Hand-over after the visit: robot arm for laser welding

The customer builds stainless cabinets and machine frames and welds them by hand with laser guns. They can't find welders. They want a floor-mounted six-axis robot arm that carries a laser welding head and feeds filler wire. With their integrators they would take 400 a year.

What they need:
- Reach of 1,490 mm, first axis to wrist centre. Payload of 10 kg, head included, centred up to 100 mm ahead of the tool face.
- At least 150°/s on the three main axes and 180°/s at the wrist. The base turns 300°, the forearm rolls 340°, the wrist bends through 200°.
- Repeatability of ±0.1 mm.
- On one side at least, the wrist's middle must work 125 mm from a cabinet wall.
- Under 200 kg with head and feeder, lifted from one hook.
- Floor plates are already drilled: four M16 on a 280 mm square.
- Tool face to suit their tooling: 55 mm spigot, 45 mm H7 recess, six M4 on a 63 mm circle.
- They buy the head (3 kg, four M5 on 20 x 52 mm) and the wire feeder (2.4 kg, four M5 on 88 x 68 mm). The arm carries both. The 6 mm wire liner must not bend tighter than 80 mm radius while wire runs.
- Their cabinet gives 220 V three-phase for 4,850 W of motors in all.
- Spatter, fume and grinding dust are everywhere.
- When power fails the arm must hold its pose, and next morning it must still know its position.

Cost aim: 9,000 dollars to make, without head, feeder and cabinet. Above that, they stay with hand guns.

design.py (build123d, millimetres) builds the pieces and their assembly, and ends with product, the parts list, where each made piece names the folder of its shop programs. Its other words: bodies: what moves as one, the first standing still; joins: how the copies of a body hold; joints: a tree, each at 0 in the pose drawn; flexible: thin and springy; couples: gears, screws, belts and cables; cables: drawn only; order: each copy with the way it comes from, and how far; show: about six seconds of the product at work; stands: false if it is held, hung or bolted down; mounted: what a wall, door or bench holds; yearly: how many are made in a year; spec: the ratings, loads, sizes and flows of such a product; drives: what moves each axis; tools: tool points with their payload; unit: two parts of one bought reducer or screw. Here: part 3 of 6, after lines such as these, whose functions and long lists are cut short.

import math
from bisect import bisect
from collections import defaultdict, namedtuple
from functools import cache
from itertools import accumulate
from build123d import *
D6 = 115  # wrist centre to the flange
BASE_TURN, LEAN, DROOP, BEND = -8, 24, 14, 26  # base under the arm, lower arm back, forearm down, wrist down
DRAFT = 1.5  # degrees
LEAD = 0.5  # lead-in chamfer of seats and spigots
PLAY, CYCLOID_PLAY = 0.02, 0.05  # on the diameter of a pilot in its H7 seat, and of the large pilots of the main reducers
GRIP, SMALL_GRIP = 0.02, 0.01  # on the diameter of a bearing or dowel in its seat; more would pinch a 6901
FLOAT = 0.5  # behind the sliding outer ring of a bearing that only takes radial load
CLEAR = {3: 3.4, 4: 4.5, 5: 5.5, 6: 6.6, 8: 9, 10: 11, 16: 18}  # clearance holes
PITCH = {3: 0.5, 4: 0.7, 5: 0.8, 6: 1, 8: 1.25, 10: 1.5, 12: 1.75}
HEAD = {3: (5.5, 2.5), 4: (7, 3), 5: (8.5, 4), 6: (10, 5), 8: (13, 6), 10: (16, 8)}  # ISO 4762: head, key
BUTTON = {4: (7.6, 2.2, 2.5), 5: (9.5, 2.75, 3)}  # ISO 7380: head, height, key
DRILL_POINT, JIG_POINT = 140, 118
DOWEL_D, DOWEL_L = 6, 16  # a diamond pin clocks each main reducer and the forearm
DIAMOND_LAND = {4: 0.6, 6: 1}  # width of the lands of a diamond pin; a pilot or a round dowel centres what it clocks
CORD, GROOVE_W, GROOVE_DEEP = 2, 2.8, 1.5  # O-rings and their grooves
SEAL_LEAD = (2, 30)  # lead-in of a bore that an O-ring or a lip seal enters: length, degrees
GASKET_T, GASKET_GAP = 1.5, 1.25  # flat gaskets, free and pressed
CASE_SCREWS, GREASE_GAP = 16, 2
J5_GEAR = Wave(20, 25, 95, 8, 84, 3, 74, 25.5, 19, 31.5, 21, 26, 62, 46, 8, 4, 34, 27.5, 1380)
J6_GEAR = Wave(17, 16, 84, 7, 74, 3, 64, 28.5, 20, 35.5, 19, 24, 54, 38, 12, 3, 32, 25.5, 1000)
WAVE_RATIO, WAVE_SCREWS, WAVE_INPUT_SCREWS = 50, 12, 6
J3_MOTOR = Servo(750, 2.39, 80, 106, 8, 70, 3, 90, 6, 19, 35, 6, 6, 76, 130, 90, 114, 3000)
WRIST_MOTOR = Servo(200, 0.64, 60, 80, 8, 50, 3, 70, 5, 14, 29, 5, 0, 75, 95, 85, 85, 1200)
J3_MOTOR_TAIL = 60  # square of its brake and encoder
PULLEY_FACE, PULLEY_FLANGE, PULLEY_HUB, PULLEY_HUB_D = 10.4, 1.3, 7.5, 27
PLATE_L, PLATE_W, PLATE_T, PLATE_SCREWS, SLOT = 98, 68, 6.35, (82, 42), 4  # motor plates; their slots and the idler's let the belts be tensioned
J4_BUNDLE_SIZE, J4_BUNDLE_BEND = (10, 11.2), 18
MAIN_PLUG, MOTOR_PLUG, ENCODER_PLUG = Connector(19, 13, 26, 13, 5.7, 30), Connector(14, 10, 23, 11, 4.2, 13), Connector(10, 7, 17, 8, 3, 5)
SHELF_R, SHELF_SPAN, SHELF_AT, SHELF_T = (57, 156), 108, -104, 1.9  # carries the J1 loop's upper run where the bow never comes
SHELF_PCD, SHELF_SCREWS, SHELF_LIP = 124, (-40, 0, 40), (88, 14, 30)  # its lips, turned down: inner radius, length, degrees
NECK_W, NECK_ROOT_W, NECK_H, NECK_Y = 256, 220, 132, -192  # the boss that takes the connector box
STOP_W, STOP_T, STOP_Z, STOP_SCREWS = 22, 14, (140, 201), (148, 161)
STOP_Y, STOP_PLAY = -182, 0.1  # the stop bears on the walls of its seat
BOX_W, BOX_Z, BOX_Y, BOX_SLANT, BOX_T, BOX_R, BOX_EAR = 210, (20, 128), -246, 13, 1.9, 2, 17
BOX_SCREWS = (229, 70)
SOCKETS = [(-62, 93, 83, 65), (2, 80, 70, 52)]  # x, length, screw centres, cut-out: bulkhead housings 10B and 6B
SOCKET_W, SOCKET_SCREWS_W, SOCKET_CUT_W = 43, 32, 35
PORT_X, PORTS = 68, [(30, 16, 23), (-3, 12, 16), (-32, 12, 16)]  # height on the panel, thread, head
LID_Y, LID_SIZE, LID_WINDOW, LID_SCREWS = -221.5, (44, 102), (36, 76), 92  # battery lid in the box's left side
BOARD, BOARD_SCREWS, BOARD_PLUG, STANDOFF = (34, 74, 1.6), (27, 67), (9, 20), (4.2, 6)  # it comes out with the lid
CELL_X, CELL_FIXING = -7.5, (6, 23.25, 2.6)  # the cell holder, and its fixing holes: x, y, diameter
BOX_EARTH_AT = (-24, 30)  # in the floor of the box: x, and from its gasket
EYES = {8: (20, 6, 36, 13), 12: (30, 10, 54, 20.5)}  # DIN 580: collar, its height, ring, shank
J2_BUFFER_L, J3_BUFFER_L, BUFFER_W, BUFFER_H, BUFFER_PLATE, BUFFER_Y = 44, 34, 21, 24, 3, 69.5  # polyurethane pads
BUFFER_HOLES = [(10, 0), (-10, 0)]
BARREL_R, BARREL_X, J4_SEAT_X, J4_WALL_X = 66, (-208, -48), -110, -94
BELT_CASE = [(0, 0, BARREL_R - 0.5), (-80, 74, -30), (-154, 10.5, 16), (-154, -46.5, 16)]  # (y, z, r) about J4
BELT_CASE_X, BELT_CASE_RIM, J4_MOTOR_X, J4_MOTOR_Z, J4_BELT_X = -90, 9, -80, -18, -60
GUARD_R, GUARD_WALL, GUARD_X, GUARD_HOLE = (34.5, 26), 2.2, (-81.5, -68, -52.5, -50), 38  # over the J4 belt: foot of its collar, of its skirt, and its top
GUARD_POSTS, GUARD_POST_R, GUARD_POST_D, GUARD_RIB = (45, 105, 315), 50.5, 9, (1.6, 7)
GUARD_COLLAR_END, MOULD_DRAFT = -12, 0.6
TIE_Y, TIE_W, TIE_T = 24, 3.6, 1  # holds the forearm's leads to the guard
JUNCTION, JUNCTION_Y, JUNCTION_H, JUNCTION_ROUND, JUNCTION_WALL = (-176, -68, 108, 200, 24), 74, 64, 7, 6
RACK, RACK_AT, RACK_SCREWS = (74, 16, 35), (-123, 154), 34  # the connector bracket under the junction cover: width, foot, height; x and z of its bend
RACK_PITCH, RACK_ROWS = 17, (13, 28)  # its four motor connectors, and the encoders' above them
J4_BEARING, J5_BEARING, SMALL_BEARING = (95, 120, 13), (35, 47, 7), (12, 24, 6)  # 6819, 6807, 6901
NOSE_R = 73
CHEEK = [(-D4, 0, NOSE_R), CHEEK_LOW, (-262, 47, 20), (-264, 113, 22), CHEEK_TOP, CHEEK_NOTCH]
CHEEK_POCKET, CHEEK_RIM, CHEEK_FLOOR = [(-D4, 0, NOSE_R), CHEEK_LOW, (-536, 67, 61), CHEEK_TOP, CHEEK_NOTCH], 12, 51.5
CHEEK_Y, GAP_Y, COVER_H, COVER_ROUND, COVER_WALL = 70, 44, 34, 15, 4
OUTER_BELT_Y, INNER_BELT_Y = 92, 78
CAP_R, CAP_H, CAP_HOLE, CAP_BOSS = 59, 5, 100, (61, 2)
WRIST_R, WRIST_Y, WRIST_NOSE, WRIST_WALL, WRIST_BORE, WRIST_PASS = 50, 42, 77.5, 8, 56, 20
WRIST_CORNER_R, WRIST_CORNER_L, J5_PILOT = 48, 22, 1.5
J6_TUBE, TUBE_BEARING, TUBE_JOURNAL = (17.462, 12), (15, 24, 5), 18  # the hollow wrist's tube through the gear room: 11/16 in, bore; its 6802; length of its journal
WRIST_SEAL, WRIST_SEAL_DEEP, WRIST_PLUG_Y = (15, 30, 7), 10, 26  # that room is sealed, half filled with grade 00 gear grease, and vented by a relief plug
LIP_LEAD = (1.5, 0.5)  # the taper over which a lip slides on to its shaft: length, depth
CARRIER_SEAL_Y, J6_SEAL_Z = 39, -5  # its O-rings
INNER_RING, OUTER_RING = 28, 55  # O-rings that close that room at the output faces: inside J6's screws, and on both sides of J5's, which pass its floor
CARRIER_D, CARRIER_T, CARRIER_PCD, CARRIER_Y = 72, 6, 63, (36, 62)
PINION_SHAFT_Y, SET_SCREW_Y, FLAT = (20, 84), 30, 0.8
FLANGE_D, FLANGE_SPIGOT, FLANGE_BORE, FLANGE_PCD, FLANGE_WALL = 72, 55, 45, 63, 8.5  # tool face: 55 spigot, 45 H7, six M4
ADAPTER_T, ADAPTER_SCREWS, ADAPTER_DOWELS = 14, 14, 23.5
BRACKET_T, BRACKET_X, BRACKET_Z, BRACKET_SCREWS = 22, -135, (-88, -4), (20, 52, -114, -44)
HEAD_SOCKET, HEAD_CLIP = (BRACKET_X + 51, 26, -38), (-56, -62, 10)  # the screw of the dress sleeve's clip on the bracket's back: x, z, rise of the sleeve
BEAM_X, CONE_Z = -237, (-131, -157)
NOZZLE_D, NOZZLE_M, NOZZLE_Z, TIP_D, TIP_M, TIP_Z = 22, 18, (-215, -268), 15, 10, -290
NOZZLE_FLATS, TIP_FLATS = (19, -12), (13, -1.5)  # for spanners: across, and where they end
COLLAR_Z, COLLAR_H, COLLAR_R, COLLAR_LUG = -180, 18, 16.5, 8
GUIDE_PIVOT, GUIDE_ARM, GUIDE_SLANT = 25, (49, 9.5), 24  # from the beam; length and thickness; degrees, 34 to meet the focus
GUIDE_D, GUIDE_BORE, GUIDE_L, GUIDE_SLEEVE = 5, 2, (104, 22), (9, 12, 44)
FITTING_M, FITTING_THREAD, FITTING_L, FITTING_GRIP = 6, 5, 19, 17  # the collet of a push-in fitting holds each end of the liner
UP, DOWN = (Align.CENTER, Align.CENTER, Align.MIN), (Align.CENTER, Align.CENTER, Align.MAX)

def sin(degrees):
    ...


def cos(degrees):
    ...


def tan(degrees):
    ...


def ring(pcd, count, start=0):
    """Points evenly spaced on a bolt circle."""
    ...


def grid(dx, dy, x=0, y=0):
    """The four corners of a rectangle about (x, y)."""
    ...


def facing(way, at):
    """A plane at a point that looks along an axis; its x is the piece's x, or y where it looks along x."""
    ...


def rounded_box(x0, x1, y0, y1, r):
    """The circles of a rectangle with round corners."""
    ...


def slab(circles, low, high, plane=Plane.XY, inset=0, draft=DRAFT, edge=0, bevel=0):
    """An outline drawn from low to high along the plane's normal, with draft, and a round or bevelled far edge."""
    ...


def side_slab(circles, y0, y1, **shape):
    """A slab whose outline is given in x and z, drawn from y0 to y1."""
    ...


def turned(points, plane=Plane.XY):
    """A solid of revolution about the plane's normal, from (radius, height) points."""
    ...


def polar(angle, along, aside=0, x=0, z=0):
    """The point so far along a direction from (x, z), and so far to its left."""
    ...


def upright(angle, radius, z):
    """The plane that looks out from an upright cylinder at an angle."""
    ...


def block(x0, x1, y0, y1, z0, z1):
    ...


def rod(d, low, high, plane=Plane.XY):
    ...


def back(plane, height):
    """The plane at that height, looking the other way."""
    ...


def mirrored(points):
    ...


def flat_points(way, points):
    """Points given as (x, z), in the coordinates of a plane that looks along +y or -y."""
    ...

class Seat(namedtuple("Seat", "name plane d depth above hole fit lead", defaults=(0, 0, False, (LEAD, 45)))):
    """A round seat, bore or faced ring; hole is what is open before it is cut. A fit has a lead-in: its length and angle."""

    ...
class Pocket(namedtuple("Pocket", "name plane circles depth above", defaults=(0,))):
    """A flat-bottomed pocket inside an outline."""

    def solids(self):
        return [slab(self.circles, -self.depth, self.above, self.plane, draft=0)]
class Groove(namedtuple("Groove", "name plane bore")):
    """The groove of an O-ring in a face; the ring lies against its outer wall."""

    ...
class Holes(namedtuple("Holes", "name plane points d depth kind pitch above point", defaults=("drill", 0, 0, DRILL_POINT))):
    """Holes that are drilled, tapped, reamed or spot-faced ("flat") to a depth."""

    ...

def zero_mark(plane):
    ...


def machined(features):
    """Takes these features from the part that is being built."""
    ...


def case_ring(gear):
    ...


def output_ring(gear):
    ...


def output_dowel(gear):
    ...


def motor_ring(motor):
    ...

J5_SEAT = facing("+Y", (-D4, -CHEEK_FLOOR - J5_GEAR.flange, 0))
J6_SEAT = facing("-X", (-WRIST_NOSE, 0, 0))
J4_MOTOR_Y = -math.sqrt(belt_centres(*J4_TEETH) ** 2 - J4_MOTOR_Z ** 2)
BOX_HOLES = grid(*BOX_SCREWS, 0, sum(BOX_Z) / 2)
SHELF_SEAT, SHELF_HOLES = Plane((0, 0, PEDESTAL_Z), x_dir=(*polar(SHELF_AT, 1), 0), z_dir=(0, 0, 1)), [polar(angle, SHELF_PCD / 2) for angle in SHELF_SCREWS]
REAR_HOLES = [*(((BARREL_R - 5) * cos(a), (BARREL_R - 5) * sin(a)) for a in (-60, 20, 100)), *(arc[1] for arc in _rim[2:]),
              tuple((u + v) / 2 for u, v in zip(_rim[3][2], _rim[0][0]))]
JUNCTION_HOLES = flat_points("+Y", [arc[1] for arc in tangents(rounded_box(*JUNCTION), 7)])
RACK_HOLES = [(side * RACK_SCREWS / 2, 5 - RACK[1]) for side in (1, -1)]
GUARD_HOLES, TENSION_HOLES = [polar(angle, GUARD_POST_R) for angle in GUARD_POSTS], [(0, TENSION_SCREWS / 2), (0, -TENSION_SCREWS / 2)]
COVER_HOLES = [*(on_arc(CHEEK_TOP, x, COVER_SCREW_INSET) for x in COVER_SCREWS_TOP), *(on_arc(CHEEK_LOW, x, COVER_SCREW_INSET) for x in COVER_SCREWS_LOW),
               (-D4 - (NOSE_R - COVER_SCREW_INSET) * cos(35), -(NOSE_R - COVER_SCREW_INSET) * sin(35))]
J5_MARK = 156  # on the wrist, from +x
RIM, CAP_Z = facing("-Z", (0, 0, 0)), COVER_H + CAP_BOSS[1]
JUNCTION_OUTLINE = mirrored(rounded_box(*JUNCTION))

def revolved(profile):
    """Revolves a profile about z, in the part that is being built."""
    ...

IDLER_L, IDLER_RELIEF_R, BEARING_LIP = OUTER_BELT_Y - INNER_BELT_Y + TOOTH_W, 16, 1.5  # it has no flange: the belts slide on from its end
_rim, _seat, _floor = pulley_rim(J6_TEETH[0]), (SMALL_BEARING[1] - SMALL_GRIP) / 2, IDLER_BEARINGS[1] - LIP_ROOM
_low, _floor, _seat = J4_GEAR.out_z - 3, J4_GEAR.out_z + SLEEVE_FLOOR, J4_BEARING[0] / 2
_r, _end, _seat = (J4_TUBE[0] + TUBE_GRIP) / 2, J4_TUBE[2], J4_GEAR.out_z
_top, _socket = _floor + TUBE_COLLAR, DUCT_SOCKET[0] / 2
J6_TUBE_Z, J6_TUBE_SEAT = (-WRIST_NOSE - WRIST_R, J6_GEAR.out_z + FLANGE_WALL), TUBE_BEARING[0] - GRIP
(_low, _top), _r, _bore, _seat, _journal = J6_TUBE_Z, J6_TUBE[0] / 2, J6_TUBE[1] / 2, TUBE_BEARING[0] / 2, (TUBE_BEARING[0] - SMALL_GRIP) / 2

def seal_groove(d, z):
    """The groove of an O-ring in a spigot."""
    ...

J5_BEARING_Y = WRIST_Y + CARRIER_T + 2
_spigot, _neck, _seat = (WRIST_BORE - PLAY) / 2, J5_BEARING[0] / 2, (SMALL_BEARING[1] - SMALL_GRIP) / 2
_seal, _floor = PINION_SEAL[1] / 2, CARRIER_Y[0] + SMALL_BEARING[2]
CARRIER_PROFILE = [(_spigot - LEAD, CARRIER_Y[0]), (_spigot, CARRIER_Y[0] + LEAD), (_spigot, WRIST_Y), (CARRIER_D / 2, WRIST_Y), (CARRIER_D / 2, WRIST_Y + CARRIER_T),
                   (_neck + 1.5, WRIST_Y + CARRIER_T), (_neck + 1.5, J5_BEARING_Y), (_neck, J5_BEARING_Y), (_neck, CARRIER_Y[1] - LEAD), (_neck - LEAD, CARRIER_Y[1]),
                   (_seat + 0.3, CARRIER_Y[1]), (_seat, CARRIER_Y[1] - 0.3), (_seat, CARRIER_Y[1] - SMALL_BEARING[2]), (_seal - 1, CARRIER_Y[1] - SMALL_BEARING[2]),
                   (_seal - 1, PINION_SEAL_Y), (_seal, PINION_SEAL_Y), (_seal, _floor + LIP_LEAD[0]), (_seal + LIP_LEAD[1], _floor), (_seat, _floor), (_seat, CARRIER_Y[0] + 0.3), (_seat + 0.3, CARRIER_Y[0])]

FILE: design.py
CARRIER_HOLES, CARRIER_SUNK = ring(CARRIER_PCD, 6, 30), 3.2
CARRIER_FEATURES = [Holes("screw seats", Plane.XY.offset(WRIST_Y + CARRIER_T), CARRIER_HOLES, 6, CARRIER_SUNK, "flat"),
                    Holes("screw holes", Plane.XY.offset(WRIST_Y + CARRIER_T), CARRIER_HOLES, CLEAR[3], CARRIER_T + 0.3)]


def make_pinion_carrier():
    with BuildPart() as carrier:
        revolved(CARRIER_PROFILE)
        add(seal_groove(WRIST_BORE, CARRIER_SEAL_Y), mode=Mode.SUBTRACT)
        machined(CARRIER_FEATURES)
    return carrier.part


_spigot, _seat, _low, _top = (J5_GEAR.body - PLAY) / 2, (J5_BEARING[1] + PLAY) / 2, J5_BEARING_Y - 1, CHEEK_FLOOR + J5_GEAR.flange
BEARING_CAP_PROFILE = [(_spigot - LEAD, _low), (_spigot, _low + LEAD), (_spigot, CHEEK_FLOOR), (J5_GEAR.d / 2, CHEEK_FLOOR), (J5_GEAR.d / 2, _top), (_seat - BEARING_LIP, _top),
                       (_seat - BEARING_LIP, J5_BEARING_Y + J5_BEARING[2] + FLOAT), (_seat, J5_BEARING_Y + J5_BEARING[2] + FLOAT), (_seat, _low + LEAD), (_seat + LEAD, _low)]
BEARING_CAP_FEATURES = [Holes("screw holes", Plane.XY.offset(_top), ring(J5_GEAR.pcd, 6), CLEAR[3], J5_GEAR.flange + 0.3)]


def make_bearing_cap():
    with BuildPart() as cap:
        revolved(BEARING_CAP_PROFILE)
        machined(BEARING_CAP_FEATURES)
    return cap.part


_r = SMALL_BEARING[0] / 2
PINION_SHAFT_PROFILE = [(0, PINION_SHAFT_Y[0]), (_r - LIP_LEAD[1], PINION_SHAFT_Y[0]), (_r, PINION_SHAFT_Y[0] + LIP_LEAD[0]), (_r, PINION_SHAFT_Y[1] - LEAD), (_r - LEAD, PINION_SHAFT_Y[1]), (0, PINION_SHAFT_Y[1])]
PULLEY_SCREW_Z = -PULLEY_FACE / 2 - PULLEY_FLANGE - PULLEY_HUB / 2  # a bought pulley's set screw, from the belt's middle
FLATS, FLAT_W = (SET_SCREW_Y, INNER_BELT_Y + PULLEY_SCREW_Z), 6.35


def make_pinion_shaft():
    with BuildPart() as shaft:
        revolved(PINION_SHAFT_PROFILE)
        with Locations([(SMALL_BEARING[0] / 2, 0, z) for z in FLATS]):
            Box(2 * FLAT, SMALL_BEARING[0], FLAT_W, mode=Mode.SUBTRACT)
    return shaft.part


FLANGE_Z, FLANGE_HOLES, FLANGE_DOWEL = D6 - WRIST_NOSE, ring(FLANGE_PCD, 6), (0, FLANGE_PCD / 2)
_low, _top, _spigot, _floor = J6_GEAR.out_z - 2, FLANGE_Z + 4, (FLANGE_SPIGOT - PLAY) / 2, J6_GEAR.out_z + FLANGE_WALL
FLANGE_PROFILE = [(FLANGE_D / 2 - LEAD, _low), (FLANGE_D / 2, _low + LEAD), (FLANGE_D / 2, FLANGE_Z - LEAD), (FLANGE_D / 2 - LEAD, FLANGE_Z), (_spigot, FLANGE_Z),
                  (_spigot, _top - LEAD), (_spigot - LEAD, _top), (FLANGE_BORE / 2 + LEAD, _top), (FLANGE_BORE / 2, _top - LEAD), (FLANGE_BORE / 2, _floor), (J6_TUBE_SEAT / 2, _floor),
                  (J6_TUBE_SEAT / 2, J6_GEAR.out_z + LEAD), (J6_TUBE_SEAT / 2 + LEAD, J6_GEAR.out_z), (J6_GEAR.out_d / 2, J6_GEAR.out_z), (J6_GEAR.out_d / 2, _low + LEAD), (J6_GEAR.out_d / 2 + LEAD, _low)]
FLANGE_FEATURES = [Holes("output screws", Plane.XY.offset(_floor), ring(J6_GEAR.out_pcd, J6_GEAR.out_n), CLEAR[3], FLANGE_WALL + 0.5),
                   Holes("tool threads", Plane.XY.offset(FLANGE_Z), FLANGE_HOLES, 4, 10, "tap"),
                   Holes("tool dowel", Plane.XY.offset(FLANGE_Z), [FLANGE_DOWEL], 4 - GRIP, 5, "ream"),
                   Groove("O-ring groove", back(Plane.XY, J6_GEAR.out_z), INNER_RING)]
FLANGE_JIG = [zero_mark(upright(-90, FLANGE_D / 2, J6_GEAR.out_z + 2))]


def make_tool_flange():
    with BuildPart() as flange:
        revolved(FLANGE_PROFILE)
        machined(FLANGE_FEATURES + FLANGE_JIG)
    return flange.part


ADAPTER_RECESS, ADAPTER_HOLES = 4.5, [(0, ADAPTER_SCREWS), (0, -ADAPTER_SCREWS)]
ADAPTER_PINS = [(0, ADAPTER_DOWELS), (0, -ADAPTER_DOWELS)]
ADAPTER_PROFILE = [(FLANGE_D / 2 - LEAD, 0), (FLANGE_D / 2, LEAD), (FLANGE_D / 2, ADAPTER_T - LEAD), (FLANGE_D / 2 - LEAD, ADAPTER_T), (6, ADAPTER_T), (6, ADAPTER_RECESS),
                   (FLANGE_SPIGOT / 2, ADAPTER_RECESS), (FLANGE_SPIGOT / 2, LEAD), (FLANGE_SPIGOT / 2 + LEAD, 0)]
ADAPTER_FEATURES = [Holes("flange screws", RIM, FLANGE_HOLES, CLEAR[4], ADAPTER_T + 0.5),
                    Holes("bracket screws", RIM.offset(-ADAPTER_RECESS), ADAPTER_HOLES, CLEAR[6], ADAPTER_T - ADAPTER_RECESS + 0.5),
                    Holes("dowel", RIM, mirrored([FLANGE_DOWEL]), 4, 6, "ream"),
                    Holes("bracket dowels", RIM.offset(-ADAPTER_RECESS), ADAPTER_PINS, 4, ADAPTER_T - ADAPTER_RECESS + 0.5, "ream")]


def make_tool_adapter():
    with BuildPart() as adapter:
        revolved(ADAPTER_PROFILE)
        machined(ADAPTER_FEATURES)
    return adapter.part


# Four thin fingers hold the cap: it goes on with about 50 N, and their sloped barbs let it be prised off
CAP_BARB, CAP_SKIRT, CAP_WALL, CAP_FINGER_W, CAP_CUTTER, _r, _grip = 0.5, 9.3, 1.2, 10, 9.525, CAP_HOLE / 2 - 0.1, COVER_WALL + CAP_BOSS[1]
CAP_GAP_R = _r - CAP_WALL / 2
CAP_GAP = 90 - math.degrees((CAP_FINGER_W + CAP_CUTTER) / CAP_GAP_R)  # the arc of the cutter's middle between two fingers
CAP_CROWN = (CAP_R - 1, 1.5), (0, CAP_H)
CAP_SPHERE = (CAP_CROWN[0][0] ** 2 / (CAP_H - CAP_CROWN[0][1]) + CAP_H - CAP_CROWN[0][1]) / 2
CAP_PROFILE = [(0, 0), (_r - CAP_WALL, 0), (_r - CAP_WALL, -CAP_SKIRT), (_r - 0.4, -CAP_SKIRT), (_r + CAP_BARB, -_grip - 0.8), (_r + CAP_BARB, -_grip - 0.4),
               (_r, 0.1 - _grip), (_r, 0), (CAP_R, 0), (CAP_R, 0.8), CAP_CROWN[0]]


def make_wrist_cap():
    with BuildPart() as cap:
        with BuildSketch(Plane.XZ):
            with BuildLine():
                Polyline(CAP_CROWN[1], *CAP_PROFILE)
                RadiusArc(*CAP_CROWN, -CAP_SPHERE)
            make_face()
        revolve(axis=Axis.Z)
        with BuildSketch():
            with PolarLocations(0, 4):
                SlotArc(Edge.make_circle(CAP_GAP_R, start_angle=-CAP_GAP / 2, end_angle=CAP_GAP / 2), CAP_CUTTER)
        extrude(amount=-CAP_SKIRT, mode=Mode.SUBTRACT)
    return cap.part


NOZZLE_BORE, THREAD_L, RELIEF, _end = 12, 9, (2, 0.8), NOZZLE_Z[1] - CONE_Z[1]
NOZZLE_PROFILE = [(TIP_D / 2, _end), (NOZZLE_D / 2, NOZZLE_Z[0] - CONE_Z[1]), (NOZZLE_D / 2, 0), (NOZZLE_M / 2 - RELIEF[1], 0), (NOZZLE_M / 2 - RELIEF[1], RELIEF[0]), (NOZZLE_M / 2, RELIEF[0]),
                  (NOZZLE_M / 2, THREAD_L - 0.8), (NOZZLE_M / 2 - 0.8, THREAD_L), (0, THREAD_L), (0, _end)]
NOZZLE_FEATURES = [Holes("beam way", Plane.XY.offset(THREAD_L), [(0, 0)], NOZZLE_BORE, 72), Holes("beam way", back(Plane.XY, _end), [(0, 0)], TIP_M - 1, 52),
                   Holes("tip thread", back(Plane.XY, _end), [(0, 0)], TIP_M, THREAD_L + 2, "tap", 1)]


def spanner_flats(across, low, high):
    return [block(*sorted((side * across / 2, side * across)), -across, across, low, high) for side in (1, -1)]


def make_nozzle_tube():
    with BuildPart() as tube:
        revolved(NOZZLE_PROFILE)
        machined(NOZZLE_FEATURES)
        add(spanner_flats(*NOZZLE_FLATS, 0), mode=Mode.SUBTRACT)
    return tube.part


TIP_BORE, _end = 5, TIP_Z - NOZZLE_Z[1]
TIP_PROFILE = [(4, _end), (TIP_D / 2, -8), (TIP_D / 2, 0), (TIP_M / 2 - RELIEF[1], 0), (TIP_M / 2 - RELIEF[1], RELIEF[0]), (TIP_M / 2, RELIEF[0]),
               (TIP_M / 2, THREAD_L - 0.8), (TIP_M / 2 - 0.8, THREAD_L), (TIP_BORE / 2, THREAD_L), (TIP_BORE / 2, _end)]


def make_nozzle_tip():
    with BuildPart() as tip:
        revolved(TIP_PROFILE)
        add(spanner_flats(TIP_FLATS[0], TIP_PROFILE[0][1], TIP_FLATS[1]), mode=Mode.SUBTRACT)
    return tip.part


_r, _low, _top = GUIDE_SLEEVE[0] / 2, *GUIDE_SLEEVE[1:]
SOCKET_PROFILE = [(_r - 1, _low), (_r, _low + 2), (_r, _top - LEAD), (_r - LEAD, _top), (0, _top), (0, _low)]
SOCKET_FEATURES = [Holes("fitting thread", Plane.XY.offset(_top), [(0, 0)], FITTING_M, FITTING_THREAD + 1.5, "tap"), Holes("wire way", back(Plane.XY, _low), [(0, 0)], GUIDE_BORE + 0.5, 23),
                   Holes("tube seat", back(Plane.XY, _low), [(0, 0)], GUIDE_D + 0.1, GUIDE_L[1] - _low, "flat")]


def make_liner_socket():
    with BuildPart() as socket:
        revolved(SOCKET_PROFILE)
        machined(SOCKET_FEATURES)
    return socket.part


def make_wire_guide():
    with BuildPart() as tube:
        with BuildSketch(Plane.XY.offset(-GUIDE_L[0])):
            Circle(GUIDE_D / 2)
            Circle(GUIDE_BORE / 2, mode=Mode.SUBTRACT)
        extrude(amount=sum(GUIDE_L))
    return tube.part


# ================================================================ Milled pieces
WRIST = [(0, 0, WRIST_R), (2 - WRIST_NOSE, 41, 2), (2 - WRIST_NOSE, -41, 2)]
J5_WRIST_SEAT = facing("+Y", (0, J5_SEAT.origin.Y, 0))
WRIST_SIDE, WRIST_FLOOR = facing("+Y", (0, WRIST_Y, 0)), facing("+Y", (0, WRIST_WALL - WRIST_Y, 0))
J5_OUTPUT_FACE = facing("-Y", (0, J5_PILOT - WRIST_Y, 0))
WRIST_BACK, WRIST_PLUG_FACE, WRIST_PLUGS_AT = facing("+X", (WRIST_R, 0, 0)), facing("+X", (WRIST_R - 1, 0, 0)), [(WRIST_PLUG_Y, 0), (-WRIST_PLUG_Y, 0)]
WRIST_FEATURES = [
    Seat("carrier bore", WRIST_SIDE, WRIST_BORE, 2 * WRIST_Y - WRIST_WALL, fit=True, lead=SEAL_LEAD),
    Holes("carrier threads", WRIST_SIDE, CARRIER_HOLES, 3, 6.5, "tap"),
    Seat("J5 output recess", facing("-Y", (0, -WRIST_Y, 0)), J5_GEAR.out_d, J5_PILOT, fit=True),
    Holes("J5 output screws", J5_OUTPUT_FACE, ring(J5_GEAR.out_pcd, J5_GEAR.out_n), CLEAR[4], WRIST_WALL),
    *(Groove("O-ring groove", J5_OUTPUT_FACE, bore) for bore in (INNER_RING, OUTER_RING)),
    Seat("nose corners", J6_SEAT, 2 * WRIST_CORNER_R + 28, WRIST_CORNER_L, 0, 2 * WRIST_CORNER_R),
    Seat("J6 reducer pilot", J6_SEAT, J6_GEAR.body, WRIST_NOSE - 14, fit=True, lead=SEAL_LEAD),
    Holes("J6 flange threads", J6_SEAT, ring(J6_GEAR.pcd, WAVE_SCREWS), 3, 6.5, "tap"),
    Seat("seal seat", WRIST_BACK, WRIST_SEAL[1], WRIST_SEAL_DEEP, fit=True, lead=SEAL_LEAD),
    Seat("tube bearing seat", WRIST_BACK.offset(-WRIST_SEAL_DEEP), TUBE_BEARING[1] - SMALL_GRIP, TUBE_BEARING[2], fit=True),
    Holes("through hole", WRIST_BACK.offset(-WRIST_SEAL_DEEP), [(0, 0)], WRIST_PASS, 16),
    Holes("plug seats", WRIST_PLUG_FACE, WRIST_PLUGS_AT, 16, 0, "flat", above=1),
    Holes("fill and drain", WRIST_PLUG_FACE, WRIST_PLUGS_AT, 10, 9.5, "tap", 1),
    Holes("grease ways", WRIST_PLUG_FACE, WRIST_PLUGS_AT, 9, 23)]
_x, _z = polar(J5_MARK, NOSE_R)
_y = math.sqrt(WRIST_CORNER_R ** 2 - _z ** 2)
WRIST_JIG = [zero_mark(Plane((_x, _y, _z), x_dir=(1, 0, 0), z_dir=(0, _y, _z))), zero_mark(facing("+Z", (5 - WRIST_NOSE, 0, WRIST[1][1] + WRIST[1][2])))]


def make_wrist_housing():
    with BuildPart() as housing:
        add(side_slab(WRIST, -WRIST_Y, WRIST_Y, draft=0))
        machined(WRIST_FEATURES + WRIST_JIG)
    return housing.part


TILT = DROOP + BEND  # of the flange's axis, below level
BRACKET_FOOT = Plane((-ADAPTER_T * cos(TILT), 0, -ADAPTER_T * sin(TILT)), x_dir=(0, 1, 0), z_dir=(cos(TILT), 0, sin(TILT)))
BRACKET = [*((-(ADAPTER_T + 3) * cos(TILT) + u * sin(TILT), -(ADAPTER_T + 3) * sin(TILT) - u * cos(TILT), 3) for u in (27, -27)), (-52, BRACKET_Z[1] + 12, -12),
           (BRACKET_X + 4, BRACKET_Z[1] - 4, 4), (BRACKET_X + 4, BRACKET_Z[0] + 4, 4), (-24, BRACKET_Z[0] + 4, 4), (-8, -72, -12)]
BRACKET_FACE, BRACKET_BACK, BRACKET_HOLES = facing("-Y", (0, -BRACKET_T / 2, 0)), facing("+Y", (0, BRACKET_T / 2, 0)), grid(*BRACKET_SCREWS)
HEAD_PINS = flat_points("+Y", [(BRACKET_SCREWS[2], z) for _, z in BRACKET_HOLES[1:3]])
BRACKET_POCKET = [(-42, -62, 8), (-28, -44, 8), (-44, -22, 8), (-84, -22, 8), (-84, -62, 8)]
BRACKET_FEATURES = [Pocket("front pocket", BRACKET_FACE, BRACKET_POCKET, 3), Holes("clip thread", BRACKET_BACK, flat_points("+Y", [HEAD_CLIP[:2]]), 6, 10, "tap"),
                    Holes("head screws", BRACKET_FACE, BRACKET_HOLES, CLEAR[5], BRACKET_T + 0.5), Holes("head dowels", BRACKET_BACK, HEAD_PINS, 4 - GRIP, 5, "ream")]
BRACKET_JIG = [Holes("adapter threads", BRACKET_FOOT, ADAPTER_HOLES, 6, 12.5, "tap"),
               Holes("adapter dowels", BRACKET_FOOT, ADAPTER_PINS, 4 - GRIP, 5, "ream", point=JIG_POINT)]


def make_head_bracket():
    with BuildPart() as bracket:
        add(side_slab(BRACKET, -BRACKET_T / 2, BRACKET_T / 2, draft=0))
        machined(BRACKET_FEATURES + BRACKET_JIG)
    return bracket.part


_near, _far = GUIDE_ARM[1] / 2, GUIDE_ARM[1] / 2 + COLLAR_LUG
COLLAR = [(0, 0, COLLAR_R), (20, _near - 3.5, -3.5), (GUIDE_PIVOT + 5, _near + 2, 2), (GUIDE_PIVOT + 5, _far - 2, 2), (16, _far + 6, -6)]
COLLAR_LUG_FACE = facing("-Y", (GUIDE_PIVOT, _near, 0))
COLLAR_FEATURES = [Seat("tube bore", Plane.XY.offset(COLLAR_H / 2), NOZZLE_D + 0.05, COLLAR_H + 0.5, fit=True)]
COLLAR_JIG = [Holes("clamp thread", facing("-X", (-COLLAR_R, 0, 0)), [(0, 0)], 4, 8, "tap"), Holes("pivot thread", COLLAR_LUG_FACE, [(0, 0)], 5, COLLAR_LUG + 2, "tap")]


def make_guide_collar():
    with BuildPart() as collar:
        add(slab(COLLAR, -COLLAR_H / 2, COLLAR_H / 2, draft=0))
        machined(COLLAR_FEATURES + COLLAR_JIG)
    return collar.part


GUIDE_BOSS = 8
GUIDE_LINK = [(0, 0, 5.5), (GUIDE_ARM[0] - 14, -12, -8), (GUIDE_ARM[0], 0, GUIDE_BOSS), (GUIDE_ARM[0] - 14, 12, -8)]
GUIDE_LINK_FACE = facing("-Y", (0, -GUIDE_ARM[1] / 2, 0))
GUIDE_LINK_FEATURES = [Holes("pivot hole", GUIDE_LINK_FACE, [(0, 0)], CLEAR[5], GUIDE_ARM[1] + 0.5)]
GUIDE_LINK_JIG = [Holes("guide hole", facing("+Z", (GUIDE_ARM[0], 0, GUIDE_BOSS)), [(0, 0)], GUIDE_D + 0.1, 2 * GUIDE_BOSS + 1),
                  Holes("set screw thread", facing("+X", (GUIDE_ARM[0] + GUIDE_BOSS, 0, 0)), [(0, 0)], 3, 7, "tap")]


def make_guide_link():
    with BuildPart() as link:
        add(side_slab(GUIDE_LINK, -GUIDE_ARM[1] / 2, GUIDE_ARM[1] / 2, draft=0))
        machined(GUIDE_LINK_FEATURES + GUIDE_LINK_JIG)
    return link.part


STOP = rounded_box((STOP_PLAY - STOP_W) / 2, (STOP_W - STOP_PLAY) / 2, *STOP_Z, 3)
STOP_FEATURES = [Holes("screw holes", Plane.XY.offset(STOP_T), [(0, z) for z in STOP_SCREWS], CLEAR[6], STOP_T + 0.5)]


def make_j1_stop():
    with BuildPart() as stop:
        add(slab(STOP, 0, STOP_T, draft=0))
        machined(STOP_FEATURES)
    return stop.part


# ================================================================ Moulded piece
GUARD = [(0, 0, GUARD_R[0]), (J4_MOTOR_Y, J4_MOTOR_Z, GUARD_R[1])]
TIE_Z = (-J4_BUNDLE_SIZE[1] / 2, J4_BUNDLE_SIZE[1] / 2)
POST_TAPER = (GUARD_X[3] - J4_WALL_X) * math.tan(math.radians(MOULD_DRAFT))


def guard_screw_holes():
    hole = turned([(0, J4_WALL_X), (CLEAR[4] / 2 + POST_TAPER, J4_WALL_X), (CLEAR[4] / 2, GUARD_X[3]), (0, GUARD_X[3])])
    return [Pos(*point) * hole for point in GUARD_HOLES]


def make_belt_guard():
    """A hood over the J4 belt and its pulleys; the leads lie round its collar, inside its posts, and cross its top."""
    collar, skirt, under, top = GUARD_X
    rib, rib_h = GUARD_RIB
    post = turned([(0, J4_WALL_X), (GUARD_POST_D / 2, J4_WALL_X), (GUARD_POST_D / 2 + POST_TAPER, under), (0, under)])
    with BuildPart() as guard:
        add(slab(GUARD, under, collar, draft=MOULD_DRAFT))
        with BuildSketch(Plane.XZ):
            Polygon((GUARD_COLLAR_END, skirt), (2 * J4_MOTOR_Y, skirt), (2 * J4_MOTOR_Y, collar), (GUARD_COLLAR_END + 2, collar), align=None)
        extrude(amount=2 * GUARD_R[0], both=True, mode=Mode.SUBTRACT)
        for angle, hole in zip(GUARD_POSTS, GUARD_HOLES):
            add(Pos(*hole) * post)
            add(slab([(*polar(angle, GUARD_R[0] - 6), rib / 2), (*polar(angle, GUARD_POST_R - 2), rib / 2)], under, under - rib_h, draft=MOULD_DRAFT))
        add(slab(GUARD, under, collar, inset=GUARD_WALL, draft=-MOULD_DRAFT), mode=Mode.SUBTRACT)
        add(slab(GUARD, under, top, inset=-0.5, draft=DRAFT, edge=1))
        for angle, hole in zip(GUARD_POSTS, GUARD_HOLES):
            add(slab([(*polar(angle, GUARD_R[0] - 6), GUARD_POST_D / 2 + 1), (*hole, GUARD_POST_D / 2 + 1)], under, top, draft=DRAFT))
        add(guard_screw_holes(), mode=Mode.SUBTRACT)
        add([rod(GUARD_HOLE, under, top), *pins([GUARD[1][:2]], WRIST_MOTOR.shaft + 2 * SLOT + 2, under, top)], mode=Mode.SUBTRACT)
        left, right = TIE_Y - TIE_W / 2 - 0.5, TIE_Y + TIE_W / 2 + 0.5
        add([block(left, right, *sorted((z, z + out)), under, top) for z, out in zip(TIE_Z, (-2, 2))], mode=Mode.SUBTRACT)
        add(block(left, right, *TIE_Z, under, under + TIE_T), mode=Mode.SUBTRACT)  # the tie lies flush
    return guard.part


# ================================================================ Sheet pieces and the board
PLATE = rounded_box(-PLATE_L / 2, PLATE_L / 2, -PLATE_W / 2, PLATE_W / 2, 7)
PLATE_HOLE, SLOT_W = WRIST_MOTOR.pilot + 0.3, CLEAR[4]
PLATE_JIG = [Holes("motor threads", Plane.XY.offset(PLATE_T), motor_ring(WRIST_MOTOR), WRIST_MOTOR.m, PLATE_T + 2, "tap"),
             Holes("tension threads", facing("-X", (-PLATE_L / 2, 0, PLATE_T / 2)), [(z, 0) for _, z in TENSION_HOLES], 3, 11.5, "tap")]


def make_motor_plate():
    with BuildPart() as plate:
        with BuildSketch():
            RectangleRounded(PLATE_L, PLATE_W, PLATE[0][2])
            Circle(PLATE_HOLE / 2, mode=Mode.SUBTRACT)
            with Locations(grid(*PLATE_SCREWS)):
                SlotCenterToCenter(SLOT, SLOT_W, mode=Mode.SUBTRACT)
        extrude(amount=PLATE_T)
        machined(PLATE_JIG)
    return plate.part


GASKET = rounded_box(-BOX_W / 2 - BOX_EAR, BOX_W / 2 + BOX_EAR, BOX_Z[0] - 1, BOX_Z[1] + 1, 3), rounded_box(6 - BOX_W / 2, BOX_W / 2 - 6, BOX_Z[0] + 5, BOX_Z[1] - 5, 3)
LID, LID_OPENING = (rounded_box(-w / 2, w / 2, -h / 2, h / 2, r) for (w, h), r in ((LID_SIZE, 4), (LID_WINDOW, 2)))
LID_SEAT, LID_HOLES = facing("-X", (-BOX_W / 2, LID_Y, sum(BOX_Z) / 2)), [(0, LID_SCREWS / 2), (0, -LID_SCREWS / 2)]


def shrunk(circles, inset):
    return [(x, y, r - inset) for x, y, r in circles]


SIDE_GASKET = CHEEK, shrunk(CHEEK, CHEEK_RIM), COVER_HOLES
REAR_GASKET = BELT_CASE, shrunk(BELT_CASE, BELT_CASE_RIM), REAR_HOLES
_x0, _x1, _z0, _z1, _r = JUNCTION
JUNCTION_GASKET = JUNCTION_OUTLINE, mirrored(rounded_box(_x0 + JUNCTION_WALL, _x1 - JUNCTION_WALL, _z0 + JUNCTION_WALL, _z1 - JUNCTION_WALL, _r + 7)), JUNCTION_HOLES


def flat_gasket(outside, window, holes):
    with BuildPart() as gasket:
        add(slab(outside, 0, GASKET_T, draft=0))
        add(slab(window, 0, GASKET_T, draft=0), mode=Mode.SUBTRACT)
        with Locations(holes):
            Hole(CLEAR[4] / 2, GASKET_T)
    return gasket.part


def make_box_gasket():
    return flat_gasket(*GASKET, BOX_HOLES)


def make_lid_gasket():
    return flat_gasket(LID, LID_OPENING, LID_HOLES)


def make_side_gasket():
    return flat_gasket(*SIDE_GASKET)


def make_rear_gasket():
    return flat_gasket(*REAR_GASKET)


def make_junction_gasket():
    return flat_gasket(*JUNCTION_GASKET)


def make_battery_lid():
    with BuildPart() as lid:
        with BuildSketch():
            RectangleRounded(*LID_SIZE, LID[0][2])
            with Locations(LID_HOLES):
                Circle(CLEAR[4] / 2, mode=Mode.SUBTRACT)
            with Locations(grid(*BOARD_SCREWS)):
                Circle(STANDOFF[0] / 2, mode=Mode.SUBTRACT)
        extrude(amount=BOX_T)
    return lid.part


# The connector box is drawn on its panel: z = 0 is the outer face, y runs up the slant, and the flanges fold up.
# Its corner seams, which are filled with sealant after painting, are drawn open
BOX_H, BEND_OUT, CLINCH_HOLE = BOX_Z[1] - BOX_Z[0], BOX_R + BOX_T, 5.4
PANEL_L, PANEL_Y = BOX_H / cos(BOX_SLANT), BOX_Y - BOX_H / 2 * math.tan(math.radians(BOX_SLANT))
PANEL_PLANE = Plane((0, PANEL_Y, sum(BOX_Z) / 2), x_dir=(-1, 0, 0), z_dir=(0, cos(BOX_SLANT), -sin(BOX_SLANT)))
TOP_BEND, BOTTOM_BEND = 90 - BOX_SLANT, 90 + BOX_SLANT
SETBACK = {angle: BEND_OUT * math.tan(math.radians(angle / 2)) for angle in (TOP_BEND, BOTTOM_BEND)}
PANEL_X, PANEL_TOP, PANEL_LOW = BOX_W / 2 - BEND_OUT, PANEL_L / 2 - SETBACK[TOP_BEND], SETBACK[BOTTOM_BEND] - PANEL_L / 2
BOX_DEEP = NECK_Y - GASKET_GAP - PANEL_Y  # from the panel's middle to the gasket
PANEL_HOLES = [*(((-x, y), CLINCH_HOLE) for at, _, centres, _ in SOCKETS for x, y in grid(SOCKET_SCREWS_W, centres, at)), *(((-PORT_X, y), d + 0.3) for y, d, _ in PORTS)]
PANEL_CUTOUTS = [rounded_box(-x - SOCKET_CUT_W / 2, -x + SOCKET_CUT_W / 2, -cut / 2, cut / 2, 2) for x, _, _, cut in SOCKETS]


def lid_flange(angle, length):
    """Outline of the top or bottom flange, from the end of its bend."""
    wide, length = BOX_W / 2 - BOX_T - 0.2, length - SETBACK[angle]
    return [(PANEL_X, 0), (wide, 3), (wide, length), (-wide, length), (-wide, 3), (-PANEL_X, 0)]


def on_side(deep, up):
    """A point of a side flange, given from the panel's middle, level and upright: along the slant, and from the end of the bend."""
    return deep * sin(BOX_SLANT) + up * cos(BOX_SLANT), deep * cos(BOX_SLANT) - up * sin(BOX_SLANT) - BEND_OUT


_lean = BOX_H / 2 * math.tan(math.radians(BOX_SLANT))
TOP_FLANGE, BOTTOM_FLANGE = lid_flange(TOP_BEND, BOX_DEEP - _lean), lid_flange(BOTTOM_BEND, BOX_DEEP + _lean)
SIDE_FLANGE = [(PANEL_TOP, 0), on_side(_lean + 9, BOX_H / 2), on_side(BOX_DEEP - BEND_OUT, BOX_H / 2), on_side(BOX_DEEP - BEND_OUT, -BOX_H / 2), on_side(9 - _lean, -BOX_H / 2), (PANEL_LOW, 0)]
EAR_FLANGE = [(BOX_H / 2, 0), (BOX_H / 2, BOX_EAR - BOX_R), (-BOX_H / 2, BOX_EAR - BOX_R), (-BOX_H / 2, 0)]
EARTH_HOLE = (BOX_EARTH_AT[0], BOTTOM_FLANGE[2][1] - BOX_EARTH_AT[1])
EAR_HOLES = [(u, (BOX_SCREWS[0] - BOX_W) / 2 - BOX_R) for u in (-BOX_SCREWS[1] / 2, BOX_SCREWS[1] / 2)]

def folded(edge, span, angle, flange, holes=(), d=CLEAR[4]):
    """A bend along the x of the plane edge, whose y points out of the sheet, and the flange beyond it; gives both, and the flange's plane."""
    axis = Axis(edge.from_local_coords((0, 0, BEND_OUT if angle > 0 else -BOX_R)), edge.x_dir * math.copysign(1, angle))
    cut = Face(Wire.make_polygon([edge.from_local_coords((x, 0, z)) for x, z in ((span[0], 0), (span[1], 0), (span[1], BOX_T), (span[0], BOX_T))]))
    turn = lambda v: v.rotate(Axis((0, 0, 0), axis.direction), abs(angle))
    plane = Plane(axis.position + turn(edge.origin - axis.position), x_dir=edge.x_dir, z_dir=turn(edge.z_dir))
    face = Face(Wire.make_polygon([plane.from_local_coords(p) for p in flange]), [Wire.make_circle(d / 2, plane.shift_origin(plane.from_local_coords(p))) for p in holes])
    return [Solid.revolve(cut, abs(angle), axis), Solid.extrude(face, plane.z_dir * BOX_T)], plane


def make_connector_box():
    with BuildPart() as box:
        add(block(-PANEL_X, PANEL_X, PANEL_LOW, PANEL_TOP, 0, BOX_T))
        add(folded(Plane((0, PANEL_TOP, 0)), (-PANEL_X, PANEL_X), TOP_BEND, TOP_FLANGE)[0])
        add(folded(Plane((0, PANEL_LOW, 0), x_dir=(-1, 0, 0), z_dir=(0, 0, 1)), (-PANEL_X, PANEL_X), BOTTOM_BEND, BOTTOM_FLANGE, [EARTH_HOLE], CLINCH_HOLE)[0])
        for s in (1, -1):
            side, plane = folded(Plane((-s * PANEL_X, 0, 0), x_dir=(0, s, 0), z_dir=(0, 0, 1)), (s * PANEL_LOW, s * PANEL_TOP), 90, [(s * u, v) for u, v in SIDE_FLANGE])
            u, v = on_side(BOX_DEEP - BEND_OUT, 0)
            edge = Plane(plane.from_local_coords((s * u, v)), x_dir=plane.x_dir * cos(BOX_SLANT) - plane.y_dir * s * sin(BOX_SLANT), z_dir=plane.z_dir)
            add(side + folded(edge, (-BOX_H / 2, BOX_H / 2), -90, EAR_FLANGE, EAR_HOLES)[0])
        add([slab(cutout, 0, BOX_T, draft=0) for cutout in PANEL_CUTOUTS] + [rod(d, 0, BOX_T, Plane((*at, 0))) for at, d in PANEL_HOLES], mode=Mode.SUBTRACT)
        hatch = [slab(LID_OPENING, -BOX_T, 0, draft=0), *(rod(CLINCH_HOLE, -BOX_T, 0, Plane((*at, 0))) for at in LID_HOLES)]
        add([PANEL_PLANE.location.inverse() * LID_SEAT.location * cut for cut in hatch], mode=Mode.SUBTRACT)
    return box.part


def shelf_edge(side):
    """The plane along an end of the shelf, with its y out of the sheet, and the span of the lip on it."""
    return Plane((0, 0, 0), x_dir=(*polar(side * SHELF_SPAN / 2, side), 0), z_dir=(0, 0, 1)), (side * SHELF_LIP[0], side * SHELF_R[1])


def make_harness_shelf():
    with BuildPart() as shelf:
        with BuildSketch(Plane.XZ.rotated((0, 0, -SHELF_SPAN / 2))):
            with Locations((SHELF_R[0], 0)):
                Rectangle(SHELF_R[1] - SHELF_R[0], SHELF_T, align=Align.MIN)
        revolve(axis=Axis.Z, revolution_arc=SHELF_SPAN)
        for edge, (near, far) in map(shelf_edge, (1, -1)):
            add(folded(edge, (near, far), -SHELF_LIP[2], [(near, 0), (far, 0), (far - (far - near) / 20, SHELF_LIP[1]), (near, SHELF_LIP[1])])[0])
        with Locations(SHELF_HOLES):
            Hole(CLEAR[4] / 2, SHELF_T)
    return shelf.part


# The connector bracket is drawn on its foot: z = 0 lies on the elbow, x runs along the bend, and y = 0 is where the bend begins.
RACK_WALL = Plane((0, BEND_OUT, 0), x_dir=(1, 0, 0), z_dir=(0, -1, 0))
RACK_PLACES = {kind: [((1.5 - k) * RACK_PITCH, height) for k in range(4)] for kind, height in zip((MOTOR_PLUG, ENCODER_PLUG), RACK_ROWS)}  # J3, J6, J5, J4
RACK_CUTOUTS = [grid(kind.wide + 0.2, kind.high + 0.2, *place) for kind, places in RACK_PLACES.items() for place in places]


def make_connector_bracket():
    half, foot, wall = RACK[0] / 2, RACK[1], RACK[2] - BEND_OUT
    with BuildPart() as bracket:
        add(block(-half, half, -foot, 0, 0, BOX_T))
        add(folded(Plane.XY, (-half, half), 90, [(half, 0), (half, wall), (-half, wall), (-half, 0)])[0])
        with BuildSketch(RACK_WALL):
            for cutout in RACK_CUTOUTS:
                Polygon(*cutout, align=None)
        extrude(amount=BOX_T, mode=Mode.SUBTRACT)
        with Locations(RACK_HOLES):
            Hole(CLEAR[3] / 2, BOX_T)
    return bracket.part


def make_battery_board():
    with BuildPart() as board:
        with BuildSketch():
            Rectangle(*BOARD[:2])
            with Locations(grid(*BOARD_SCREWS)):
                Circle(1.6, mode=Mode.SUBTRACT)
            with Locations([(CELL_X + side * CELL_FIXING[0], side * CELL_FIXING[1]) for side in (1, -1)]):
                Circle(CELL_FIXING[2] / 2, mode=Mode.SUBTRACT)
        extrude(amount=BOARD[2])
    return board.part


# ================================================================ Bought units
def hexagon(across, low, high):
    return Solid.extrude(Face(Wire.make_polygon([(x, y, low) for x, y in ring(across / cos(30), 6)])), (0, 0, high - low))


def pins(points, d, low, high):
    return [rod(d, low, high, Plane((x, y, 0))) for x, y in points]


def thread(male, d, start, end, pitch=None):
    return {"male": male, "d": d, "pitch": pitch or PITCH[d], "from": list(start), "to": list(end)}


def tapped(points, d, z0, z1):
    return [thread(False, d, (x, y, z0), (x, y, z1)) for x, y in points]


@cache
def make_screw(m, length):
    """ISO 4762."""
    head, key, tip = *HEAD[m], min(0.12 * m, 0.6)
    with BuildPart() as screw:
        revolved([(0, -length), (m / 2 - tip, -length), (m / 2, tip - length), (m / 2, 0), (head / 2, 0), (head / 2, 0.9 * m), (0.45 * head, m), (0, m)])
        add(hexagon(key, 0.45 * m, m), mode=Mode.SUBTRACT)
    return screw.part


@cache
def make_button_screw(m, length):
    """ISO 7380."""
    head, high, key = BUTTON[m]
    with BuildPart() as screw:
        revolved([(0, -length), (0.38 * m, -length), (m / 2, 0.12 * m - length), (m / 2, 0), (head / 2, 0), (head / 2, 0.15 * high), (0.45 * head, 0.4 * high), (0.21 * head, high), (0, high)])
        add(hexagon(key, 0.4 * high, high), mode=Mode.SUBTRACT)
    return screw.part


@cache
def make_set_screw(m, length):
    """ISO 4026."""
    with BuildPart() as screw:
        revolved([(0, -length), (0.38 * m, -length), (m / 2, 0.12 * m - length), (m / 2, 0), (0, 0)])
        add(hexagon(m / 2, -0.39 * length, 0), mode=Mode.SUBTRACT)
    return screw.part


@cache
def make_nut(m, across, high):
    with BuildPart() as nut:
        add(hexagon(across, 0, high))
        Hole(m / 2, 2 * high)
    return nut.part


@cache
def make_ring(inside, outside, high):
    """A washer or shim."""
    with BuildPart() as washer:
        revolved([(inside / 2, 0), (outside / 2, 0), (outside / 2, high), (inside / 2, high)])
    return washer.part


def make_lip_seal(shaft, bore, w):
    """DIN 3760 A. The air side lies on z = 0, and the lip is drawn as it sits on its shaft."""
    r, outside, k = shaft / 2, bore / 2, (bore - shaft) / 2
    with BuildPart() as seal:
        revolved([(outside - 0.3, 0), (outside, 0.1 * w), (outside, 0.9 * w), (outside - 0.3, w), (outside - 0.3 * k, w), (outside - 0.3 * k, 0.3 * w), (r + 0.3 * k, 0.3 * w), (r + 0.3 * k, 0.55 * w),
                  (r + 0.4 * k, 0.65 * w), (r + 0.3 * k, 0.9 * w), (r + 0.2 * k, 0.9 * w), (r - 0.1, 0.7 * w), (r + 0.2 * k, 0.3 * w), (r + 0.2 * k, 0)])
    return seal.part


@cache
def make_dowel(d, length):
    """ISO 2338."""
    with BuildPart() as dowel:
        Cylinder(d / 2, length, align=UP)
        chamfer(dowel.edges().filter_by(GeomType.CIRCLE), d / 10)
    return dowel.part


@cache
def make_diamond_pin(d, length):
    """Its round half is pressed in. The other half bears on two lands, and gives along x."""
    r = (d - PLAY) / 2
    wide = DIAMOND_LAND[d] / 2 + r * tan(30)
    with BuildPart() as pin:
        Cylinder(d / 2, length / 2, align=UP)
        with BuildSketch(Plane.XY.offset(length / 2)):
            Polygon((wide, 0), (0, wide * tan(60)), (-wide, 0), (0, -wide * tan(60)), align=None)
            Circle(r, mode=Mode.INTERSECT)
        extrude(amount=length / 2)
        add(make_dowel(d, length), mode=Mode.INTERSECT)
    return pin.part


@cache
def make_bearing_ring(bearing, outer):
    bore, outside, width = bearing
    race = (bore + 0.32 * (outside - bore)) / 2
    race, seat, edge = (race + 0.15, outside / 2, outside / 2 - 0.3) if outer else (race, bore / 2, bore / 2 + 0.3)
    with BuildPart() as part:
        revolved([(race, 0), (edge, 0), (seat, 0.3), (seat, width - 0.3), (edge, width), (race, width)])
    return part.part


def make_thin_bearing_ring(bearing, outer):
    """The balls are drawn as one band on the inner ring, which runs in the outer ring's raceway"""
    bore, outside, width = bearing
    with BuildPart() as part:
        add(make_bearing_ring(bearing, outer))
        with Locations((0, 0, width / 2)):
            Torus((bore + outside) / 4 - (outside - bore) / 20, (outside - bore) / 8 + 0.1 * outer, mode=Mode.SUBTRACT if outer else Mode.ADD)
    return part.part


@cache
def make_o_ring(bore):
    with BuildPart() as seal:
        Torus((bore + CORD) / 2, CORD / 2)
    return seal.part


@cache
def make_grease_plug():
    """DIN 908 M10 x 1, with its sealing ring under the collar."""
    with BuildPart() as plug:
        revolved([(0, -8), (4.4, -8), (5, -7.4), (5, 0), (7, 0), (7, 3), (0, 3)])
        add(hexagon(5, -2, 3), mode=Mode.SUBTRACT)
    return plug.part


def make_relief_plug():
    """Its sprung ball is not drawn"""
    with BuildPart() as plug:
        revolved([(0, -8), (4.4, -8), (5, -7.4), (5, 0), (7, 0), (7, 1.5), (0, 1.5)])
        add(hexagon(11, 1.5, 6))
        add([rod(4, -8, -2), rod(2, 3, 6)], mode=Mode.SUBTRACT)
    return plug.part


@cache
def make_buffer(length):
    """A polyurethane pad on a steel plate, with two sunk screws."""
    with BuildPart() as buffer:
        Box(length, BUFFER_W, BUFFER_H, align=UP)
        chamfer(buffer.edges().group_by(Axis.Z)[-1], 1)
        with Locations([(x, y, BUFFER_H) for x, y in BUFFER_HOLES]):
            CounterBoreHole(CLEAR[4] / 2, HEAD[4][0] / 2 + 0.25, BUFFER_H - BUFFER_PLATE)
    return buffer.part


def make_eye_bolt(m):
    """DIN 580; the eye's bore is the collar's diameter."""
    collar, high, outside, shank = EYES[m]
    with BuildPart() as eye:
        revolved([(0, -shank), (m / 2, -shank), (m / 2, 0), (collar / 2, 0), (collar / 2, high / 2), (0.35 * collar, high), (0, high)])
        with Locations((0, 0, outside / 2 + 0.1)):
            Torus((outside + collar) / 4, (outside - collar) / 4, rotation=(90, 0, 0))
    return eye.part


INPUT_HUB_D, INPUT_GEAR_D, INPUT_TEETH, INPUT_START, OUTPUT_SEAL = 32, 18, 10, 8, 40


def cycloid_case(gear):
    r, inner, groove = (gear.pilot - CYCLOID_PLAY) / 2, gear.out_d / 2 + 0.5, -gear.rear / 2
    with BuildPart() as case:
        revolved([(INPUT_HUB_D / 2 + 1, -gear.rear), (r - 1, -gear.rear), (r, 1 - gear.rear), (r, groove - GROOVE_W / 2), (r - GROOVE_DEEP, groove - GROOVE_W / 2),
                  (r - GROOVE_DEEP, groove + GROOVE_W / 2), (r, groove + GROOVE_W / 2), (r, 0), (gear.d / 2, 0), (gear.d / 2, gear.flange), (r, gear.flange),
                  (r, gear.body - 1), (r - 1, gear.body), (inner, gear.body), (inner, 4 - gear.rear), (INPUT_HUB_D / 2 + 1, 4 - gear.rear)])
        add(pins(case_ring(gear), CLEAR[gear.case_m], 0, gear.flange), mode=Mode.SUBTRACT)
    return case.part


def cycloid_output(gear):
    r, top, seal = (gear.out_d - CYCLOID_PLAY) / 2, gear.out_z, OUTPUT_SEAL / 2 - 0.4
    with BuildPart() as output:
        revolved([(INPUT_HUB_D / 2 + 1, 4.3 - gear.rear), (r, 4.3 - gear.rear), (r, top - LEAD), (r - LEAD, top), (seal + GROOVE_W, top), (seal + GROOVE_W, top - GROOVE_DEEP),
                  (seal, top - GROOVE_DEEP), (seal, top), (INPUT_HUB_D / 2 + 1, top)])
        add(pins(output_ring(gear), gear.out_m, top - gear.out_deep, top) + pins([output_dowel(gear)], DOWEL_D, top - DOWEL_L / 2 - 1, top), mode=Mode.SUBTRACT)
    return output.part


def input_gear_ends(gear, motor):
    """The motor's flange, its shaft's end, and the gear's tip, along the reducer."""
    face = -gear.rear - GREASE_GAP - gear.wall
    return face, face + motor.shaft_l, face + motor.shaft_l + 28


def cycloid_input(gear, motor):
    face, shaft_end, tip = input_gear_ends(gear, motor)
    with BuildPart() as pinion:
        revolved([(motor.shaft / 2 + LEAD, face + INPUT_START), (INPUT_HUB_D / 2, face + INPUT_START), (INPUT_HUB_D / 2, shaft_end + 4), (INPUT_GEAR_D / 2, shaft_end + 10),
                  (INPUT_GEAR_D / 2, tip), (CLEAR[motor.end_m] / 2, tip), (CLEAR[motor.end_m] / 2, shaft_end), (motor.shaft / 2, shaft_end), (motor.shaft / 2, face + INPUT_START + LEAD)])
        add(block(0, motor.shaft / 2 + 2.8, -motor.key / 2, motor.key / 2, face, shaft_end), mode=Mode.SUBTRACT)
        with BuildSketch(Plane.XY.offset(tip)):
            with PolarLocations(INPUT_GEAR_D / 2, INPUT_TEETH):
                Polygon((-3, -0.6), (0.2, -2.2), (0.2, 2.2), (-3, 0.6), align=None)
        extrude(amount=-12, mode=Mode.SUBTRACT)
    return pinion.part


def wave_housing(gear):
    r, top = gear.body / 2 - PLAY / 2, gear.out_z - 4
    with BuildPart() as housing:
        revolved([(gear.shaft / 2 + 0.45, -gear.rear), (r - 0.8, -gear.rear), (r, 0.8 - gear.rear), (r, 0), (gear.d / 2, 0), (gear.d / 2, gear.flange), (r, gear.flange),
                  (r, top - 0.8), (r - 0.8, top), (gear.out_d / 2 + 0.45, top), (gear.out_d / 2 + 0.45, 2), (gear.shaft / 2 + 0.45, 2)])
        add(pins(ring(gear.pcd, WAVE_SCREWS), gear.m + 0.5, 0, gear.flange), mode=Mode.SUBTRACT)
        if gear is J6_GEAR:
            add(seal_groove(gear.body, J6_SEAL_Z), mode=Mode.SUBTRACT)
    return housing.part


def wave_output(gear):
    r = gear.out_d / 2 - PLAY / 2
    with BuildPart() as output:
        revolved([(gear.shaft / 2 + 0.45, 2.3), (r, 2.3), (r, gear.out_z - LEAD), (r - LEAD, gear.out_z), (gear.shaft / 2 + 0.45, gear.out_z)])
        add(pins(ring(gear.out_pcd, gear.out_n), gear.out_m, gear.out_z - 1.5 * gear.out_m - 0.5, gear.out_z), mode=Mode.SUBTRACT)
    return output.part


def wave_input(gear):
    r = gear.in_d / 2 - PLAY / 2
    with BuildPart() as shaft:
        revolved([(gear.bore / 2, -gear.end), (r - 0.3, -gear.end), (r, 0.3 - gear.end), (r, -gear.rear - 0.4), (gear.shaft / 2, -gear.rear - 0.4), (gear.shaft / 2, gear.out_z - 1), (gear.bore / 2, gear.out_z - 1)])
        add(pins(ring(gear.in_pcd, WAVE_INPUT_SCREWS), 3, -gear.end, 5 - gear.end), mode=Mode.SUBTRACT)
    return shaft.part


MOTOR_SEAL = {110: 100, 80: 73}  # O-rings on the flanges of the motors that close a grease room
PLUG_OUT = {110: 15, 80: 8}  # the leads' distance from a main motor's side
WRIST_PLUGS = (28, 10)  # a wrist motor's plugs: their ends, and their distance from the middle
SEAM_W = 0.8  # of the seams and the stator's flutes


def motor_side(motor):
    return (J3_MOTOR_TAIL if motor is J3_MOTOR else motor.frame) / 2
